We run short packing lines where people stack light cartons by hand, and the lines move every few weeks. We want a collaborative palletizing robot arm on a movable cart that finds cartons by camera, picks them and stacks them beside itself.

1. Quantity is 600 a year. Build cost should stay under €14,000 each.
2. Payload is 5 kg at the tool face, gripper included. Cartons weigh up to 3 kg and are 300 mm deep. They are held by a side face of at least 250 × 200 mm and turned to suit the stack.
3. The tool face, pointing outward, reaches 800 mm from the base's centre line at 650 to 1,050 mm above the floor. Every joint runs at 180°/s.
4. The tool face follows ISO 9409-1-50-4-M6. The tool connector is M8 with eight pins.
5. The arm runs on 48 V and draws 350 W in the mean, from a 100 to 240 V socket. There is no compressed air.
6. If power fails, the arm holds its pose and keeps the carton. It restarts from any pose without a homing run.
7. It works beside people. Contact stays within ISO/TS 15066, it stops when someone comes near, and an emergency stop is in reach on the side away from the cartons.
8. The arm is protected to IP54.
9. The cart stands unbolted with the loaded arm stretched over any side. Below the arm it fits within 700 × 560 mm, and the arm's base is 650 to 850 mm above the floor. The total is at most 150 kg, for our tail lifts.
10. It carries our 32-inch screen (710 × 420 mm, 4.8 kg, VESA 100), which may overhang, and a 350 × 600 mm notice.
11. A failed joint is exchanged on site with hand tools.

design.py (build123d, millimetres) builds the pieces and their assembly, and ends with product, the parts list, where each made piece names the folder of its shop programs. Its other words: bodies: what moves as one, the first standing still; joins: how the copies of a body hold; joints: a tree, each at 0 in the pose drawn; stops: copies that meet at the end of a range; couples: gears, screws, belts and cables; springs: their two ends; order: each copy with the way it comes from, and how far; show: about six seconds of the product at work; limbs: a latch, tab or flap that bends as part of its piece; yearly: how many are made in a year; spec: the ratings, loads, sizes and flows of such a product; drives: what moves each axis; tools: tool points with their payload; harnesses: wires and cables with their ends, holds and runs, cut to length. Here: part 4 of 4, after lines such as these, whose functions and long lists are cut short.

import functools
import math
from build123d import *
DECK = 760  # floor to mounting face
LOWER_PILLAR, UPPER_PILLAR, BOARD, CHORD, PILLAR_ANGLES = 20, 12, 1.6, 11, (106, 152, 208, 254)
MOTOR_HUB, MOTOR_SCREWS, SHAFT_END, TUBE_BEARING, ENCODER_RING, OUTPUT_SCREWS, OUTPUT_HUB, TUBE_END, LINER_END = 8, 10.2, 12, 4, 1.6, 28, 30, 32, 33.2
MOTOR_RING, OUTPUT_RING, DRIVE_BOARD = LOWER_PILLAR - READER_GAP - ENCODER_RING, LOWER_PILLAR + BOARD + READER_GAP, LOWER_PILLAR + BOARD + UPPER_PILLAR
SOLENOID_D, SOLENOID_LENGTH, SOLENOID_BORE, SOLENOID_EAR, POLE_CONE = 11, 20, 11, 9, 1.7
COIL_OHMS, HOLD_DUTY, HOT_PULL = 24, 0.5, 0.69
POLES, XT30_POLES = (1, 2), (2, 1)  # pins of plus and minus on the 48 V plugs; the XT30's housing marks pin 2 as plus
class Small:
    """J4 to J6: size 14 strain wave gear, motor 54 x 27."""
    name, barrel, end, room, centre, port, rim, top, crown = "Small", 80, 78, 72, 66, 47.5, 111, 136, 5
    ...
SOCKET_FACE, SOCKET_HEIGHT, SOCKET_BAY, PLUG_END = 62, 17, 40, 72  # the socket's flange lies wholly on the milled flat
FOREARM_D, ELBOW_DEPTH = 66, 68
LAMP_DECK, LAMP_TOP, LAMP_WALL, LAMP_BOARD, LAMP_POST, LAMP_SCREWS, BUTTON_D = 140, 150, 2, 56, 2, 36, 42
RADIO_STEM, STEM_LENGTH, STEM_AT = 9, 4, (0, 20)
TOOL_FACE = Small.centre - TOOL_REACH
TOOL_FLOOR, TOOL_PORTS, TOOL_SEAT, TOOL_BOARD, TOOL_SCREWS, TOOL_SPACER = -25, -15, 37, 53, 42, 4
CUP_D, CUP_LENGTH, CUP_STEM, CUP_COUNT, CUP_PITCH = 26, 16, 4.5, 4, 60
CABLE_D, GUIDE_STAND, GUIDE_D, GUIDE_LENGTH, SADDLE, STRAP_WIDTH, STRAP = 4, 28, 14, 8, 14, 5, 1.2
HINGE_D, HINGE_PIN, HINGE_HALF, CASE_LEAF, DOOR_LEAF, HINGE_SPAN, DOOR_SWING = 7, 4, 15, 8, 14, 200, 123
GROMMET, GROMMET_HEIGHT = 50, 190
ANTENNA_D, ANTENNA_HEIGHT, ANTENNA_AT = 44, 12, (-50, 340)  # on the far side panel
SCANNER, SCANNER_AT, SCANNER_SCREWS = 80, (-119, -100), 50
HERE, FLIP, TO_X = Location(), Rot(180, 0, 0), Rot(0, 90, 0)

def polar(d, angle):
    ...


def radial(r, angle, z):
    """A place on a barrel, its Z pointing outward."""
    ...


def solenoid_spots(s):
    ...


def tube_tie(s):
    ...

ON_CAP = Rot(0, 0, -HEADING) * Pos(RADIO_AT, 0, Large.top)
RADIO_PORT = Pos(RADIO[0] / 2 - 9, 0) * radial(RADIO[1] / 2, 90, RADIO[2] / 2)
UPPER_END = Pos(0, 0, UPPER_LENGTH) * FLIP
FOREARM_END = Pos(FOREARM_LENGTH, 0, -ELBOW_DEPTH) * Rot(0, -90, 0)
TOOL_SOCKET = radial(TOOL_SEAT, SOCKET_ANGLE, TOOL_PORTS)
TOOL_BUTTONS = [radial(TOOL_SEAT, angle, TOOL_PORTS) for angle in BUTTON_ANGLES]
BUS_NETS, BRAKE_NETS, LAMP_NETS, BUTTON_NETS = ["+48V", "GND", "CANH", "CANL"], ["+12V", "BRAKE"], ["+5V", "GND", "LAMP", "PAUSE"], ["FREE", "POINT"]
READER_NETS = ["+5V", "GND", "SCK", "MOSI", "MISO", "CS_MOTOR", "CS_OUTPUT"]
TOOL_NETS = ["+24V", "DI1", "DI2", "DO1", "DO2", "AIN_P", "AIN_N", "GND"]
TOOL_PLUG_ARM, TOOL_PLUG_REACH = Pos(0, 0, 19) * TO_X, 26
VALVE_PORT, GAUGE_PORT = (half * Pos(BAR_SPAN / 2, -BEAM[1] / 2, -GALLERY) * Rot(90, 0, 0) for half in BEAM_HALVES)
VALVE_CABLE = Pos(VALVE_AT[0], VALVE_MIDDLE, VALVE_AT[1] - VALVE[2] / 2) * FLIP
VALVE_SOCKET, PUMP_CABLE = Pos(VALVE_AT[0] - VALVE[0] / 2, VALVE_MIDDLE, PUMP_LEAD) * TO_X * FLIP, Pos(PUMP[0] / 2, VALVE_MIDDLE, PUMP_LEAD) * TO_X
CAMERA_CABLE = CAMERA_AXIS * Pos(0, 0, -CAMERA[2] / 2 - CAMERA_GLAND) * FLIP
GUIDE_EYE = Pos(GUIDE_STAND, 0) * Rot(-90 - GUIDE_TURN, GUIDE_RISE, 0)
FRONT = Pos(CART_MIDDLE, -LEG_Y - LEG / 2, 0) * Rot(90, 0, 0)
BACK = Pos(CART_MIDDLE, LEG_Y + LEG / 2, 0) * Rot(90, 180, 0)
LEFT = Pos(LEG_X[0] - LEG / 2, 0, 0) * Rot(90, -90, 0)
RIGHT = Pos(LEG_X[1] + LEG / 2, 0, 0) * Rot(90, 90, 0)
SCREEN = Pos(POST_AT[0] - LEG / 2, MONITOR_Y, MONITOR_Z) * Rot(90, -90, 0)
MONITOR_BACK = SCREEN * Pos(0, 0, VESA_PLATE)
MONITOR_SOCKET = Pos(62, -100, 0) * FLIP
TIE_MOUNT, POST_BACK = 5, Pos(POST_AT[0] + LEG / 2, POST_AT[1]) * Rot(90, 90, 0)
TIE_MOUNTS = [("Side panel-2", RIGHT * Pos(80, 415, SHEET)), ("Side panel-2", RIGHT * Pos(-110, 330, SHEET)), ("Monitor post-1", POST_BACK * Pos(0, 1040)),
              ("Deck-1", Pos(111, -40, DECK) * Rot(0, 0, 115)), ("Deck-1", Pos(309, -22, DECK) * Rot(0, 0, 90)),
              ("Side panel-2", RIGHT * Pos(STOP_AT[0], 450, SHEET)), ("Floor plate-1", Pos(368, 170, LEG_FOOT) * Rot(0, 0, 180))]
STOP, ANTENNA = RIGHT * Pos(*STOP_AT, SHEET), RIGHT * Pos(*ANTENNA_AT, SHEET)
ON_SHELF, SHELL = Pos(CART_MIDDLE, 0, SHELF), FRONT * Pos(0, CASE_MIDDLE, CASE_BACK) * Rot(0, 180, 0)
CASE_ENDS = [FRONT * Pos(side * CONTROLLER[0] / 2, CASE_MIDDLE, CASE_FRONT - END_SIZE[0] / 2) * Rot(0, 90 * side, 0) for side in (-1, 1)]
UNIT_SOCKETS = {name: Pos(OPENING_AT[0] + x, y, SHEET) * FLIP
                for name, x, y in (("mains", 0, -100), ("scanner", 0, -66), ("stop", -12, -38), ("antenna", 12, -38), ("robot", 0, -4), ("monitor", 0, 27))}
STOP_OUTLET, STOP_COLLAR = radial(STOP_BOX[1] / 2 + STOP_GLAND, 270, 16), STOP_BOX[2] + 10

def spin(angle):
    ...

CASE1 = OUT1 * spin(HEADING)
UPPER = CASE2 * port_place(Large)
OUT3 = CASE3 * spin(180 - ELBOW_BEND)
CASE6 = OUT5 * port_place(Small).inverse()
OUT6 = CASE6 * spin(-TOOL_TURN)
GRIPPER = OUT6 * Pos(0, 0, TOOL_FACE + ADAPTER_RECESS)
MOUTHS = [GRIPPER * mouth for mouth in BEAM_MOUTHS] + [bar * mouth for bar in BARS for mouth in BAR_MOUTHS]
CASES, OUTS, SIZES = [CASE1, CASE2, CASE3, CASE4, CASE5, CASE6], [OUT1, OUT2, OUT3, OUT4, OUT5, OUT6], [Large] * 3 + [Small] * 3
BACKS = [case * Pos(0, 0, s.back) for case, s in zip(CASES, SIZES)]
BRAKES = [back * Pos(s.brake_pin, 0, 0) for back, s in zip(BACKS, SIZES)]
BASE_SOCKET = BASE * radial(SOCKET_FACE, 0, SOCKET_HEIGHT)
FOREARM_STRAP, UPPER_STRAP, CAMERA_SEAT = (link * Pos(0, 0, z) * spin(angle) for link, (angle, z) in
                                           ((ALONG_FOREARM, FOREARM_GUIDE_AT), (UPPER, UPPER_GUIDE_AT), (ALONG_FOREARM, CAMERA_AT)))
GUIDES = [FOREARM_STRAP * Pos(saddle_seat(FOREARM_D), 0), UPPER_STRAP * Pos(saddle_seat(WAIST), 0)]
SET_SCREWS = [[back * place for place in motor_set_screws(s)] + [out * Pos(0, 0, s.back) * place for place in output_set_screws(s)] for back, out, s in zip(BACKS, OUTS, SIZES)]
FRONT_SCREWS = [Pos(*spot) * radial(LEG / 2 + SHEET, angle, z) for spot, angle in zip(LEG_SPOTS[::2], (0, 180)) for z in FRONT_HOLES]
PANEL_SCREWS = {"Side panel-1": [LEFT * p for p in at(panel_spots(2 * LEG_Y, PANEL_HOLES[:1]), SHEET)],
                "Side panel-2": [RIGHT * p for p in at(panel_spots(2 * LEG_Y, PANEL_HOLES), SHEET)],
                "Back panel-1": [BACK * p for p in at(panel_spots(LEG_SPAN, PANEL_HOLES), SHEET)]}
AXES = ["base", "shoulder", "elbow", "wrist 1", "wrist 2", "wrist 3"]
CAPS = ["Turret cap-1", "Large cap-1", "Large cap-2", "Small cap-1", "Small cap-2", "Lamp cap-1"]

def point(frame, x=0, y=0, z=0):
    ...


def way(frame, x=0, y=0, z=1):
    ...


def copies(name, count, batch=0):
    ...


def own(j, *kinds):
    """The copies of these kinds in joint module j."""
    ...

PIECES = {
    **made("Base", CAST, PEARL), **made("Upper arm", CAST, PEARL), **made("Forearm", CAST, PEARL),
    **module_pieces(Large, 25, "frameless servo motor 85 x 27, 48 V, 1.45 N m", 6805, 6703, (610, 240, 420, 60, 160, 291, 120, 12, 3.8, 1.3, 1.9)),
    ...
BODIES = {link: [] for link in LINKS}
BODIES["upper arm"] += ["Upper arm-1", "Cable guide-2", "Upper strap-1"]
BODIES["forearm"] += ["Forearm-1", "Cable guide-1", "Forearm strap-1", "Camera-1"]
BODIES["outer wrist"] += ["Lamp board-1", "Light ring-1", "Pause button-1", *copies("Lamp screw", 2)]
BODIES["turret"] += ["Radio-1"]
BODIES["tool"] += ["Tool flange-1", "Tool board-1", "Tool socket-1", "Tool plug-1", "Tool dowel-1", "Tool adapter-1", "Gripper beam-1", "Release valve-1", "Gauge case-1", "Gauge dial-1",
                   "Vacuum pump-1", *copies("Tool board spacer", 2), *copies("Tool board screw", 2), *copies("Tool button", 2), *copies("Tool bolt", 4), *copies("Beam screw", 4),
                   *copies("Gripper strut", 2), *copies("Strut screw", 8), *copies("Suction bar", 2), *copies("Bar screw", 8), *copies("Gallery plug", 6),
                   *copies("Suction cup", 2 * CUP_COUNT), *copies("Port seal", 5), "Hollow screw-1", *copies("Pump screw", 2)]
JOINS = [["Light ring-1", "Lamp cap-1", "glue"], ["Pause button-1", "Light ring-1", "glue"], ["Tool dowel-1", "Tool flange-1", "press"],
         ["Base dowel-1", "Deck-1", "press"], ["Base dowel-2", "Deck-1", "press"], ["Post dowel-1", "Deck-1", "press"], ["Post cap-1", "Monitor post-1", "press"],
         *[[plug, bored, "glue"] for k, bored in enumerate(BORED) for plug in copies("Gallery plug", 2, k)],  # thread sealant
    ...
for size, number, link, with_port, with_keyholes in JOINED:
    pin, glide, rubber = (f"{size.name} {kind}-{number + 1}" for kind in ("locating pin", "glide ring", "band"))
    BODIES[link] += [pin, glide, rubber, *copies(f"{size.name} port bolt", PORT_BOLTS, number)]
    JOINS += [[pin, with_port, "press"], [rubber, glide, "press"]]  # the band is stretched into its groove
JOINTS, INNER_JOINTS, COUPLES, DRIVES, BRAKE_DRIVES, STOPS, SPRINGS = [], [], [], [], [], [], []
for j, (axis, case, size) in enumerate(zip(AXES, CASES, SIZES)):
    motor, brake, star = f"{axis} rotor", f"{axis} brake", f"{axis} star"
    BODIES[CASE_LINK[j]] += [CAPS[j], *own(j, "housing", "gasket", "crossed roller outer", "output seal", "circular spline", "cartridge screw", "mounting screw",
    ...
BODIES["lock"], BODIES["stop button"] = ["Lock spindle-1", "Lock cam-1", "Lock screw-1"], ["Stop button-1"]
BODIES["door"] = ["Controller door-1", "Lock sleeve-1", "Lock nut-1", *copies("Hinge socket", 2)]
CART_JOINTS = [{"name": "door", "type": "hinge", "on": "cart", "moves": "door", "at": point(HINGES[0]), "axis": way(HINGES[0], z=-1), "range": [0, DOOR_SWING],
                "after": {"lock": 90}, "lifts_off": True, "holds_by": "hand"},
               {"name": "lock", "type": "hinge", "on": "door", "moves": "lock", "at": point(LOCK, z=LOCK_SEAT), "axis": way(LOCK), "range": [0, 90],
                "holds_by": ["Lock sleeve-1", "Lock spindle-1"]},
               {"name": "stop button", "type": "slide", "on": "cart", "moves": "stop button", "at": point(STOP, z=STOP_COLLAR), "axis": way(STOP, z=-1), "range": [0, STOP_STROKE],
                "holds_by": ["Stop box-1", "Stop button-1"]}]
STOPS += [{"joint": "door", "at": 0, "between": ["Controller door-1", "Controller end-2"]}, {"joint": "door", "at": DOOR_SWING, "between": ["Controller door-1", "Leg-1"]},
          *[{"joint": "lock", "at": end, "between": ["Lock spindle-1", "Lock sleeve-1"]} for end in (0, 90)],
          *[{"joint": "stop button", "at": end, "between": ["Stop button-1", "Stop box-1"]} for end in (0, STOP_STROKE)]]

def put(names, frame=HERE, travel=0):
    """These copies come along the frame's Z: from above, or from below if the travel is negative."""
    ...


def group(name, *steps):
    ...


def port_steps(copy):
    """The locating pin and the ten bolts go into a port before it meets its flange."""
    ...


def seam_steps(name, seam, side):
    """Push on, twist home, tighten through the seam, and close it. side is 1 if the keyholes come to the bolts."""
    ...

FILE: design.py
def module_steps(j):
    case, axis = CASES[j], AXES[j]
    inner, outer, washers = own(j, "bearing inner"), own(j, "bearing outer"), own(j, "friction washer")
    linings = own(j, "brake lining")

    def fit(travel, *kinds):
        return put(own(j, *kinds), case, travel)

    screws = [put(name, place, 8) for name, place in zip(own(j, "Set screw"), SET_SCREWS[j])]
    return [
        group(f"{axis} shaft", fit(0, "motor shaft"), fit(-60, "rotor"), put([inner[0], outer[0]], case, -40), put([inner[1], outer[1]], case, 30)),
        group(f"{axis} plate", fit(0, "bearing plate"), fit(-15, "shaft seal")),
        group(f"{axis} output", fit(0, "output flange"), fit(25, "cable tube")),
        group(f"{axis} motor encoder", fit(0, "motor hub"), fit(10, "motor encoder ring")),
        group(f"{axis} output encoder", fit(0, "output hub"), fit(-15, "output encoder ring")),
        group(f"{axis} solenoid", fit(0, "Brake solenoid", "Brake pin"), fit(-20, "Brake spring"), fit(-15, "brake bolt")),
        group(f"{axis} lower washer", put(washers[0]), put(linings[0], case, 10)), group(f"{axis} upper washer", put(washers[1]), put(linings[1], case, -10)),
        # The rotor enters the stator on a mandrel through its hollow shaft, and the shaft seal passes the cam's flats on a fitting sleeve.
        # The brake is set before the encoder goes on: the star is run in, its slip torque is read, and the shim is changed until that is within 3%.
        # The tube's bond cures with its upper bearing in place. The solenoid's screws are tightened with its coil on
        group(f"{axis} cartridge", fit(0, "motor carrier"), fit(15, "brake bush"), fit(-45, "stator"), fit(-50, "wave washer"), put(f"@{axis} shaft", case, -70),
              put(f"@{axis} plate", case, -40), fit(-25, "wave generator"),
              fit(-30, "circular spline", "flexspline", "crossed roller outer", "crossed roller inner", "output seal", "inner seal"),
              fit(-55, "cartridge screw"), put(f"@{axis} output", case, -130), fit(-30, "output screw"), put(f"@{axis} lower washer", case, 35), fit(35, "brake star"),
              put(f"@{axis} upper washer", case, 35), fit(35, "slip spring"), fit(35, "slip shim"), fit(35, "circlip"), fit(30, "tube bearing inner", "tube bearing outer"),
              put(f"@{axis} motor encoder", case, 30), *screws[:2], fit(40, "Lower pillar"), fit(30, "encoder board"), put(f"@{axis} output encoder", case, 30), *screws[2:],
              fit(30, "Upper pillar"), fit(15, "cable liner"), put(f"@{axis} solenoid", case, 40), fit(40, "Solenoid screw")),
        # One turn on the test bench maps what run-out is left in the output encoder against the motor's
        group(f"{axis} module", fit(0, "housing"), put(f"@{axis} cartridge", case, -140), fit(110, "mounting screw"), fit(60, "drive board"), fit(60, "Board screw"),
              *port_steps(own(j, "housing")[0])),
    ]


def cap_steps(j):
    cover = {0: "@radio cap", 5: "@lamp"}.get(j, CAPS[j])
    return [put(own(j, "gasket"), CASES[j], 40), put(cover, CASES[j], 40), put(own(j, "Cap screw"), CASES[j], 50)]


def panel_steps(name, unit=None):
    outward, owners = PANEL_SCREWS[name][0], [owner for owner, places in PANEL_SCREWS.items() for _ in places]
    return [put(unit or name, outward, 60), put([f"Panel screw-{k + 1}" for k, owner in enumerate(owners) if owner == name], outward, 60)]


def plug_steps(k):
    return [put(name, mouth, 10) for name, mouth in zip(copies("Gallery plug", 2, k), MOUTHS[2 * k:])]


def finger_steps(k):
    """A suction bar on its strut."""
    return group(f"finger {k + 1}", put(f"Suction bar-{k + 1}"), *plug_steps(k + 1), put(f"Port seal-{k + 4}", GRIPPER, 10), put(f"Gripper strut-{k + 1}", GRIPPER, 10),
                 put(copies("Bar screw", 4, k), GRIPPER, -30), put(copies("Suction cup", CUP_COUNT, k), GRIPPER, -15))


ORDER = [
    put("Floor plate-1"), put([*copies("Leg", 3), "Handle leg-1"], HERE, 30), put(copies("Floor screw", 4), HERE, -50), put(copies("Castor", 4), HERE, -30),
    put("Shelf-1", HERE, 350), *[{"put": copies("Shelf screw", 2, k), "path": [[x, 0, 0], [0, 0, -60], [0, -350, 0]]} for k, x in enumerate((20, -20))],
    put("Deck-1", HERE, 30), put(copies("Deck screw", 4), HERE, 40), put(copies("Base dowel", 2), HERE, 30),
    put(["Scanner-1", "Scanner head-1"], HERE, 30), put(copies("Scanner screw", 2), HERE, -30),
    put("Handle-1", FRONT, 40), put(copies("Handle screw", 2), FRONT, -60),
    group("foot", put("Base-1"), put("Base socket-1", BASE_SOCKET, 40), *port_steps("Base-1")), put("@foot", HERE, 30),
    put(copies("Base washer", 4), HERE, 70), put(copies("Base bolt", 4), HERE, 70),
    *[step for j in range(6) for step in module_steps(j)],
    group("forearm link", put("Forearm-1"), *port_steps("Forearm-1")),
    group("flange unit", put("Tool flange-1"), put("Tool dowel-1", OUT6, -20), put(copies("Tool board spacer", 2), OUT6, 40), put("Tool board-1", OUT6, 40),
          put(copies("Tool board screw", 2), OUT6, 40), put("Tool socket-1", OUT6 * TOOL_SOCKET, 20),
          *[put(name, OUT6 * place, 20) for name, place in zip(copies("Tool button", 2), TOOL_BUTTONS)], *port_steps("Tool flange-1")),
    *seam_steps("@base module", 0, 1), *seam_steps("@shoulder module", 1, 1), *seam_steps("Upper arm-1", 2, 1), *seam_steps("@elbow module", 3, -1),
    *seam_steps("@forearm link", 4, -1), *seam_steps("@wrist 1 module", 5, -1), *seam_steps("@wrist 2 module", 6, -1), *seam_steps("@wrist 3 module", 7, -1),
    *seam_steps("@flange unit", 8, -1),
    group("lamp", put("Lamp cap-1"), put("Lamp board-1", CASE6, 20), put(copies("Lamp screw", 2), CASE6, 20)),
    group("radio cap", put("Turret cap-1"), put("Radio-1", CASE1, 15)), *[step for j in range(6) for step in cap_steps(j)],
    group("lens", put("Light ring-1"), put("Pause button-1", CASE6, -20)), put("@lens", CASE6, 20),
    finger_steps(0), finger_steps(1),
    group("gripper", put("Gripper beam-1"), *plug_steps(0), put(copies("Port seal", 3), GRIPPER, -10), put("Vacuum pump-1", GRIPPER, -10), put(copies("Pump screw", 2), GRIPPER, 25),
          put("@finger 1", GRIPPER, -10), put("@finger 2", GRIPPER, -10), put(copies("Strut screw", 8), GRIPPER, 30),
          put(["Gauge case-1", "Gauge dial-1"], GRIPPER * GAUGE_PORT, 15), put("Release valve-1", GRIPPER * VALVE_PORT, 15), put("Hollow screw-1", GRIPPER * VALVE_PORT, 25)),
    put("Tool adapter-1", GRIPPER, -15), put(copies("Tool bolt", 4), GRIPPER, -30), put("@gripper", GRIPPER, -60), put(copies("Beam screw", 4), GRIPPER, -40),
    put("Tool plug-1", OUT6 * TOOL_SOCKET, 15), put("Camera-1", CAMERA_SEAT * TO_X, 20), *[put(f"Cable guide-{k + 1}", guide * TO_X, 20) for k, guide in enumerate(GUIDES)],
    {"put": ["Forearm strap-1", "Upper strap-1"], "in_place": "wound"}, put("Base plug-1", BASE_SOCKET, 30),
    group("screen", put("Monitor-1"), put("Monitor plate-1", SCREEN, -20), put(copies("Monitor screw", 4), SCREEN, -20)),
    group("stop panel", put("Side panel-2"), put(["Stop box-1", "Stop button-1"], STOP, 20), put(copies("Stop box screw", 2), STOP, -20)),
    group("controller", put("Controller shell-1"), *[put(f"Controller end-{k + 1}", end, 20) for k, end in enumerate(CASE_ENDS)], put(copies("Hinge pin", 2), LEFT, 10),
          put("Control unit-1", FRONT, 230), put(copies("Unit screw", 4), BACK, 20)),
    put("@controller", FRONT, 230), {"put": copies("Controller screw", 4), "path": [[0, 0, -100], [0, -400, 0]]}, put("Front panel-1", FRONT, 40),
    *[put(copies("Front screw", 2, k), FRONT_SCREWS[2 * k], 15) for k in range(2)], *panel_steps("Side panel-1"), *panel_steps("Side panel-2", "@stop panel"),
    put("Post dowel-1", HERE, 30), put("Monitor post-1", HERE, 30), put("Post bolt-1", HERE, -40), put("Post cap-1", HERE, 20),
    put("@screen", SCREEN, 30), put(copies("Post screw", 2), SCREEN, -60), *[put(f"Tie mount-{k + 1}", place, 10) for k, (_, place) in enumerate(TIE_MOUNTS)],
    put("Grommet-1", LEFT, 20), put("Grommet-2", RIGHT, 20), put("Antenna-1", RIGHT, 20),
    put(copies("Placard spacer", 4), LEFT, 20), put("Placard-1", LEFT, 30), put(copies("Placard screw", 4), LEFT, 40), put("Placard rail-1", HERE, 20),
    put("Placard stay-1", HERE, 20), put(copies("Stay screw", 2), HERE, 20), put("Mouse-1", HERE, 30),
    *panel_steps("Back panel-1"),
    group("door leaf", put("Controller door-1"), put(copies("Hinge socket", 2), LEFT, 10), put(["Lock sleeve-1", "Lock spindle-1"], FRONT, 40), put("Lock nut-1", FRONT, -40),
          put("Lock cam-1", FRONT, -10), put("Lock screw-1", FRONT, -15)),
    {"put": ["@door leaf"], "path": [[0, 0, HINGE_HALF], [-10, 0, 0], [0, -40, 0]]},
]


# ---------------------------------------------------------------- wiring
# Rails
#   48 V   controller, behind its 12 A slow fuse, through the M23 base socket: 7.3 A (350 W) mean, 20 A for a second; chained through all six drives to the tool board
#          trunk to J3: AWG16 and XT30 (15 A, 30 A peak). Forearm: 6 A fuse on the elbow drive, AWG20 and Nano-Fit (6 A), 4.2 A with three wrists and the tool at rating
#          beyond each wrist drive: 5 A fuse, AWG22. Each drive's own bridge: 10 A or 3 A; tool board: 1 A. All fuses are slow
#   12 V   converter on each drive, 0.6 A: gate drivers and brake solenoid
#   5 V    converter on each drive, 0.6 A: encoder board, lamp board, and 3.3 V at 0.15 A for processor and CAN transceiver
#   24 V   converter on the tool board, 1 A: tool socket, release valve and pump (0.6 A)
# Loads and inputs
#   motors J1-J3 (9 A, 16 A peak) and J4-J6 (1.1 A, 2.8 A peak): three half bridges, drive J3, motor leads
#   brakes (0.5 A for 0.2 s, then 0.25 A by pulse width): low-side switch with freewheel diode, drive J4, brake leads
#   motor and output encoders: SPI, drive J5, encoder leads
#   light ring and pause key: last drive's J6, lamp leads; flange buttons: tool board J3 and J4
#   gripper: DO1 runs the pump through the valve's outlet, DO2 lets air in, DI1 reads the vacuum switch; tool socket, valve cable, pump cable.
#   Without power the valve stays shut, and the pump's own valves shut the cups in. No line crosses the wrists or the base joint outside the arm
#   radio: 48 V 0.13 A from the base drive's fused J6, radio leads; it feeds the camera over the camera cable, and sends its frames to the controller's antenna
#   monitor: 20 V 2 A, monitor cable; controller: 100 to 240 V, 5 A at most in the mean, mains cord
#   scanner: 24 V 0.25 A, and two safety outputs to the controller, scanner cable. On these the controller stops the arm and holds it under power
#   stop button on the cart's side: two opening contacts, 24 V 10 mA each, to the controller's paired emergency stop inputs, stop cable.
#   If either opens, the controller slows the motors and cuts the 48 V, and all brake bolts drop
#   If the mains fails, it does the same on its buffer
BUS_COLOURS, TOOL_COLOURS = ["red", "black", "white", "blue"], ["red", "blue", "green", "yellow", "pink", "brown", "white", "grey"]
SIGNAL_COLOURS = ["red", "black", "yellow", "green", "blue", "white", "grey"]
TOOL_AMPS, COIL_LEADS, TIE_HEIGHT = [1, 0.01, 0.01, 0.5, 0.5, 0.01, 0.01, 1], DRIVE_BOARD + BOARD + 1.5, 14
BUS_KEY = "the tied port lead is too short to enter the tube's socket"
BASE_LOOP = [[x, y, DECK + z] for x, y, z in ((25, 18, 12), (-5, 34, 8), (-32, 10, 8), (-22, -18, 10), (-3, -8, 20))]
RADIO_LOOP = [(-12, 17, 44), (-16, 30, 44), (-8, 37, 42)]
ELBOW_LOOP, SHOULDER_LOOP = [[-330, 230, 1020], [-230, 200, 940], [-150, 190, 950]], [[-20, 330, 1120], [-40, 280, 920], [-50, 160, 900]]


def socket(copy, ref, **more):
    return {"board": copy, "ref": ref, **more}


def drive(j, ref, **more):
    return socket(*own(j, "drive board"), ref, **more)


def outlet(copy, frame, by="lead", **more):
    """Wires that leave a bought unit along the frame's Z, side by side along its Y."""
    return {"on": copy, "by": by, "at": point(frame), "out": way(frame), "row": way(frame, 0, 1, 0), **more}


def loom(name, after, a, b, route, nets, kinds, amps, holds=None, **cover):
    return {"name": name, "after": after, "ends": {"a": a, "b": b}, "holds": holds or {}, "runs": [{"via": ["a", *route, "b"], **cover}],
            "wires": [[net, f"a.{k + 1}", f"b.{k + 1}", kind, load] for k, (net, kind, load) in enumerate(zip(nets, kinds, amps))]}


def ptfe(gauge, colours):
    return [f"AWG{gauge} PTFE {colour}" for colour in colours]


def silicone(gauge, colours):
    return [f"AWG{gauge} silicone {colour}" for colour in colours]


def pillar_tie(j, side, angle, bundle):
    """A tie on one of the solenoid's pillars, which keeps wires off the brake star."""
    post, beside = own(j, "Lower pillar")[side - 2], BACKS[j] * Pos(*solenoid_spots(SIZES[j])[side], TIE_HEIGHT) * spin(angle)
    # It is looped round the pillar before the boards go on, and drawn tight with the harness
    return {"tie": post, "at": point(beside, bundle / 2 + 2.9), "along": way(beside), "after": post}


def module_looms(j):
    s, axis, after = SIZES[j], AXES[j].capitalize(), own(j, "Board screw")[0]
    coil = CASES[j] * Pos(*polar(s.stator - 7.5, s.lead_angle), s.rear_bearing - 1)
    route = [s.motor_leads[0], point(BACKS[j], *polar(s.stator - 3, s.lead_angle + 7), 4), "tie", s.motor_leads[1]]
    return [
        loom(f"{axis} motor leads", after, outlet(*own(j, "stator"), coil), drive(j, "J3"), route, "UVW",
             ptfe(s.motor_gauge, ["yellow", "red", "black"]), [s.motor_amps] * 3, {"tie": pillar_tie(j, 0, -90, s.bundle)}, cover="braid"),
        loom(f"{axis} brake leads", after, outlet(*own(j, "Brake solenoid"), BRAKES[j] * radial(SOLENOID_D / 2, 90, COIL_LEADS)), drive(j, "J4"), [s.brake_lead],
             BRAKE_NETS, ptfe(28, ["orange", "brown"]), [12 * HOLD_DUTY / COIL_OHMS] * 2),
        loom(f"{axis} encoder leads", after, socket(*own(j, "encoder board"), "J1"), drive(j, "J5"), [s.encoder_lead], READER_NETS, ptfe(30, SIGNAL_COLOURS), [0.11] * 2 + [0.01] * 5)]


def up_tube(j):
    """From the output flange's face through the hollow shaft to the drive."""
    return [point(CASES[j], z=z) for z in (0, SIZES[j].centre, SIZES[j].back + TUBE_END - 4)]


def to_port(j):
    """From the cable tie down beside the motor, and out at the side port."""
    s = SIZES[j]
    return [point(CASES[j], *polar((s.carrier + s.room) / 2, angle), z) for angle, z in ((22, s.back - 6), (10, s.centre + 3))]


def board_tie(copy, frame, bundle):
    """A tie through two holes of a board; the wires rise from it to their plugs along the frame's X."""
    return {"tie": copy, "at": point(frame, z=BOARD + bundle / 2 + 1), "along": way(frame * Rot(0, -10, 0), 1, 0, 0)}


def at_port(j):
    """Power plug and its poles, CAN plug, tie and the two lengths to it."""
    return drive(j, "J2", keyed=BUS_KEY), SIZES[j].bus_poles, drive(j, "J8", keyed=BUS_KEY), pillar_tie(j, 1, 50, SIZES[j].bundle), SIZES[j].port_leads


def at_tube(j, power="J1"):
    s = SIZES[j]
    tie = board_tie(*own(j, "drive board"), BACKS[j] * Pos(tube_tie(s), 0, DRIVE_BOARD) * spin(180), s.bundle)
    poles, leads = (s.bus_poles, s.tube_leads) if power == "J1" else (POLES, WRIST_LEADS)
    return drive(j, power, keyed=BUS_KEY), poles, drive(j, "J7", keyed=BUS_KEY), tie, leads


WRIST_LEADS, CAN_PAIR = (20, 23), [f"AWG26 silicone twisted pair {colour}" for colour in BUS_COLOURS[2:]]
AT_BASE = [outlet("Base socket-1", BASE_SOCKET * Pos(0, 0, -12) * FLIP), POLES]
AT_TOOL = (socket("Tool board-1", "J1"), POLES, socket("Tool board-1", "J5"),
           board_tie("Tool board-1", OUT6 * Pos(0, 0, TOOL_FLOOR + TOOL_SPACER) * spin(90), Small.bundle), Small.tube_leads)


def bus(name, after, a, b, route, gauge, amps, feed=None, cover="twisted"):
    """The CAN pair is twisted from plug to plug at 40 turns a metre, and laid up with the two fine-stranded 48 V wires in a long lay.
    A joint winds the bundle between two ties, and each plug passes the cable tube by itself."""
    ends, holds, runs, via, supply, can = {}, {}, [], {}, {}, {}
    for end, (power, poles, *board) in zip("ab", (a, b)):
        ends[end], via[end], supply[end], can[end] = power, [end], [f"{end}.{pin}" for pin in poles], [f"{end}.3", f"{end}.4"]
        if board:
            ends[f"can {end}"], holds[f"tie {end}"], leads = board
            via[end], can[end] = [end, leads[0], f"tie {end}"], [f"can {end}.1", f"can {end}.2"]
            runs += [{"via": [f"can {end}", leads[1], f"tie {end}"], "cover": "twisted"}]
    nets, kinds = [f"+48V>{feed}", *BUS_NETS[1:]] if feed else BUS_NETS, silicone(gauge, BUS_COLOURS[:2]) + CAN_PAIR
    wires = zip(nets, supply["a"] + can["a"], supply["b"] + can["b"], kinds, [amps, amps, 0.05, 0.05])
    return {"name": f"{name} bus", "after": after, "ends": ends, "holds": holds, "runs": [{"via": via["a"] + route + via["b"][::-1], "cover": cover}, *runs],
            "wires": [list(wire) for wire in wires]}


def on_floor(x, y):
    """The cord goes on behind the cart, to the wall."""
    return {"by": "open", "at": [x, y, 6], "out": [0, -1, 0]}


def to_controller(name, plug):
    return outlet("Control unit-1", ON_SHELF * UNIT_SOCKETS[name], plug)


def into_cart(y, rise=0):
    return [point(RIGHT, y, GROMMET_HEIGHT + rise, z) for z in (20, -20)]


def tied(mount, d):
    place = TIE_MOUNTS[mount - 1][1]
    return {"tie": f"Tie mount-{mount}", "at": point(place, z=TIE_MOUNT + d / 2 + 0.2), "along": way(place, 0, -1, 0)}


def clipped(guide):
    eye = GUIDES[guide - 1] * GUIDE_EYE
    return {"by": f"Cable guide-{guide}", "at": point(eye), "along": way(eye)}


def line(name, a, b, route, kind, holds=None, **more):
    return {"name": name, "after": "Mouse-1", "ends": {"a": a, "b": b}, "holds": holds or {}, "runs": [["a", *route, "b"]],
            "cables": [{"kind": kind, "from": "a", "to": "b", **more}]}


def cores(nets, colours, amps):
    return [[net, str(k + 1), str(k + 1), colour, load] for k, (net, colour, load) in enumerate(zip(nets, colours, amps))]


HARNESSES = [
    *[leads for j in range(6) for leads in module_looms(j)],
    bus("Base", "@base module", AT_BASE, at_tube(0), [295, *BASE_LOOP, *up_tube(0)], 16, 7.3),
    bus("Shoulder", "@shoulder module", at_port(0), at_tube(1), [215, *to_port(0), *up_tube(1)], 16, 7.3),
    bus("Upper arm", "@elbow module", at_port(1), at_port(2), [445, *to_port(1), point(UPPER, z=30), point(UPPER * UPPER_END, z=30), *to_port(2)[::-1]], 16, 7.3,
        cover="twisted braid"),
    bus("Forearm", "@wrist 1 module", at_port(3), at_tube(2, "J6"),
        [600, *to_port(3), point(OUT3 * FOREARM_END, z=20), point(OUT3, 90, 0, -ELBOW_DEPTH), point(OUT3, 20, 0, -50), *up_tube(2)], 20, 4.2, "ONWARD"),
    bus("Wrist 1", "@wrist 2 module", at_port(4), at_tube(3), [188, *to_port(4), *up_tube(3)], 22, 3, "ONWARD"),
    bus("Wrist 2", "@wrist 3 module", at_port(5), at_tube(4), [188, *to_port(5), *up_tube(4)], 22, 1.8, "ONWARD"),
    bus("Tool", "@wrist 3 module", AT_TOOL, at_tube(5), [160, *up_tube(5)], 22, 0.6, "ONWARD"),
    loom("Lamp leads", "@wrist 3 module", drive(5, "J6"), socket("Lamp board-1", "J1"), [70], LAMP_NETS, ptfe(28, SIGNAL_COLOURS), [0.1, 0.1, 0.01, 0.01]),
    loom("Tool socket leads", "Tool button-2", outlet("Tool socket-1", OUT6 * TOOL_SOCKET * Pos(0, 0, -9) * FLIP), socket("Tool board-1", "J2"), [24], TOOL_NETS,
         ptfe(28, TOOL_COLOURS), TOOL_AMPS),
    *[loom(f"{net.capitalize()} button leads", "Tool button-2", outlet(f"Tool button-{k + 1}", OUT6 * place * Pos(0, 0, -9) * FLIP), socket("Tool board-1", f"J{k + 3}"), [25],
           [net, "GND"], ptfe(28, ["white", "black"]), [0.01] * 2) for k, (net, place) in enumerate(zip(BUTTON_NETS, TOOL_BUTTONS))],
    loom("Radio leads", "@wrist 3 module", drive(0, "J6"), outlet("Radio-1", CASE1 * ON_CAP * Pos(*STEM_AT, -STEM_LENGTH) * FLIP),
         [74, *[point(BACKS[0], *spot) for spot in RADIO_LOOP]], ["ONWARD", "GND"], silicone(20, BUS_COLOURS), [0.13] * 2),
    line("Valve cable", outlet("Tool socket-1", OUT6 * TOOL_SOCKET * TOOL_PLUG_ARM * Pos(0, 0, TOOL_PLUG_REACH), "M8 8", drawn="Tool plug-1"),
         outlet("Release valve-1", GRIPPER * VALVE_CABLE, "mould"), [140], "8x0.14 cable", cores=cores(TOOL_NETS, TOOL_COLOURS, TOOL_AMPS)),
    line("Pump cable", outlet("Release valve-1", GRIPPER * VALVE_SOCKET, "M5 3"), outlet("Vacuum pump-1", GRIPPER * PUMP_CABLE), [19.2], "2x0.14 cable",
         cores=cores(["PUMP", "GND"], ["brown", "blue"], [0.5] * 2)),
    line("Robot cable", outlet("Base socket-1", BASE_SOCKET * Pos(0, 0, PLUG_END), "M23 6", drawn="Base plug-1"), to_controller("robot", "M23 6"),
         [622, [250, 12, DECK + 17], [365, 40, DECK + 12], [398, 70, DECK - 90], "tie", 600, [410, 30, 260], *into_cart(0)],
         "grey 3x2.5 screened cable with a twisted pair", {"tie": tied(1, 10.6)}, d=10.6,
         cores=cores(BUS_NETS + ["PE"], ["red", "black", "white 0.34 mm2", "blue 0.34 mm2", "green-yellow"], [7.3, 7.3, 0.05, 0.05, 0])),
    line("Scanner cable", outlet("Scanner-1", Pos(*SCANNER_AT, DECK) * radial(SCANNER / 2, 0, 12)), to_controller("scanner", "M12 4"),
         [208, [10, -95, DECK + 5], "near", 205, "far", 545, [375, -25, DECK + 6], [388, -60, 600], [365, -110, 430], "tie", 520, [385, -50, 220], *into_cart(-12)],
         "4x0.5 cable", {"near": tied(4, 5.7), "far": tied(5, 5.7), "tie": tied(2, 5.7)}, d=5.7,
         cores=cores(["+24V", "OSSD1", "GND", "OSSD2"], ["brown", "white", "blue", "black"], [0.25, 0.05] * 2)),
    line("Stop cable", outlet("Stop box-1", STOP * STOP_OUTLET), to_controller("stop", "M8 4"), [150, "tie", 580, [385, 0, 250], *into_cart(-2, 13)],
         "4x0.5 cable", {"tie": tied(6, 5.7)}, d=5.7, cores=cores(["STOP1_OUT", "STOP1_IN", "STOP2_OUT", "STOP2_IN"], ["brown", "white", "blue", "black"], [0.01] * 4)),
    line("Monitor cable", outlet("Monitor-1", MONITOR_BACK * MONITOR_SOCKET, "USB-C"), to_controller("monitor", "USB-C"),
         [135, "tie", 1235, [386, 135, DECK], [390, 60, 240], *into_cart(12)], "USB-C cable", {"tie": tied(3, 4.5)}, d=4.5, amps=2),
    line("Antenna lead", outlet("Antenna-1", ANTENNA * radial(ANTENNA_D / 2, 270, ANTENNA_HEIGHT / 2)), to_controller("antenna", "SMA"),
         [465, [365, -20, 230], *into_cart(5, 2)], "coax", d=2.8, amps=0.05),
    line("Mains cord", to_controller("mains", "C13"), on_floor(380, 420), [700, *into_cart(-2, -13)[::-1], [400, 70, 130], "tie", 290], "3x1.5 cable", {"tie": tied(7, 7.1)}, d=7.1,
         cores=cores(["L", "N", "PE"], ["brown", "blue", "green-yellow"], [5, 5, 0])),
    # One loop for the elbow and one for the shoulder, each long enough for its joint's whole range
    line("Camera cable", outlet("Camera-1", CAMERA_SEAT * CAMERA_CABLE), outlet("Radio-1", CASE1 * ON_CAP * RADIO_PORT, "M8 4"),
         [55, "forearm", 650, *ELBOW_LOOP, "upper arm", 890, *SHOULDER_LOOP], "white 4x0.14 Ethernet robot cable", {"forearm": clipped(1), "upper arm": clipped(2)}, d=CABLE_D,
         cores=cores(["TX+", "RX+", "TX-", "RX-"], ["yellow", "white", "orange", "blue"], [0.04] * 4)),
]
product = {
    "name": "Zu 5 collaborative palletizing arm on its cart",
    "yearly": 600,
    "pieces": PIECES,
    "bodies": BODIES,
    "joins": JOINS,
    "joints": JOINTS + INNER_JOINTS + CART_JOINTS,
    "couples": COUPLES,
    "stops": STOPS,
    "springs": SPRINGS,
    "limbs": [{"name": "pause key", "of": "Pause button-1", "box": [[-14, -14, LAMP_DECK], [14, 14, LAMP_TOP + 1]], "at": point(CASE6, -14, 0, LAMP_TOP),
               "axis": way(CASE6, 0, 1, 0), "range": [0, 3.5]}],
    "drives": DRIVES + BRAKE_DRIVES,
    "tools": [{"on": "Tool flange-1", "at": point(OUT6, z=TOOL_FACE), "payload_kg": 5}],
    "harnesses": HARNESSES,
    "order": ORDER,
    "show": [{"move": dict(zip(AXES, pose)), "seconds": seconds} for pose, seconds in (
        ((-10, 14, -28, 14, 10, 0), 1), ((5, -18, 12, 6, -5, 0), 1), ((85, -5, -5, 97, 48, 90), 1.6), ((85, 30, 0, 57, 48, 90), 1),
        ((70, -12, -10, 109, 48, -45), 1.2), ((0, 0, 0, 0, 0, 0), 1.2))],
    "spec": {"grams": 23000 + 1000 + 95000,  # the arm; gripper and cart are estimates
             "volts": 48, "watts": 350, "ip": 54, "mates": [["Tool flange-1", "PCD 50"]]},
}
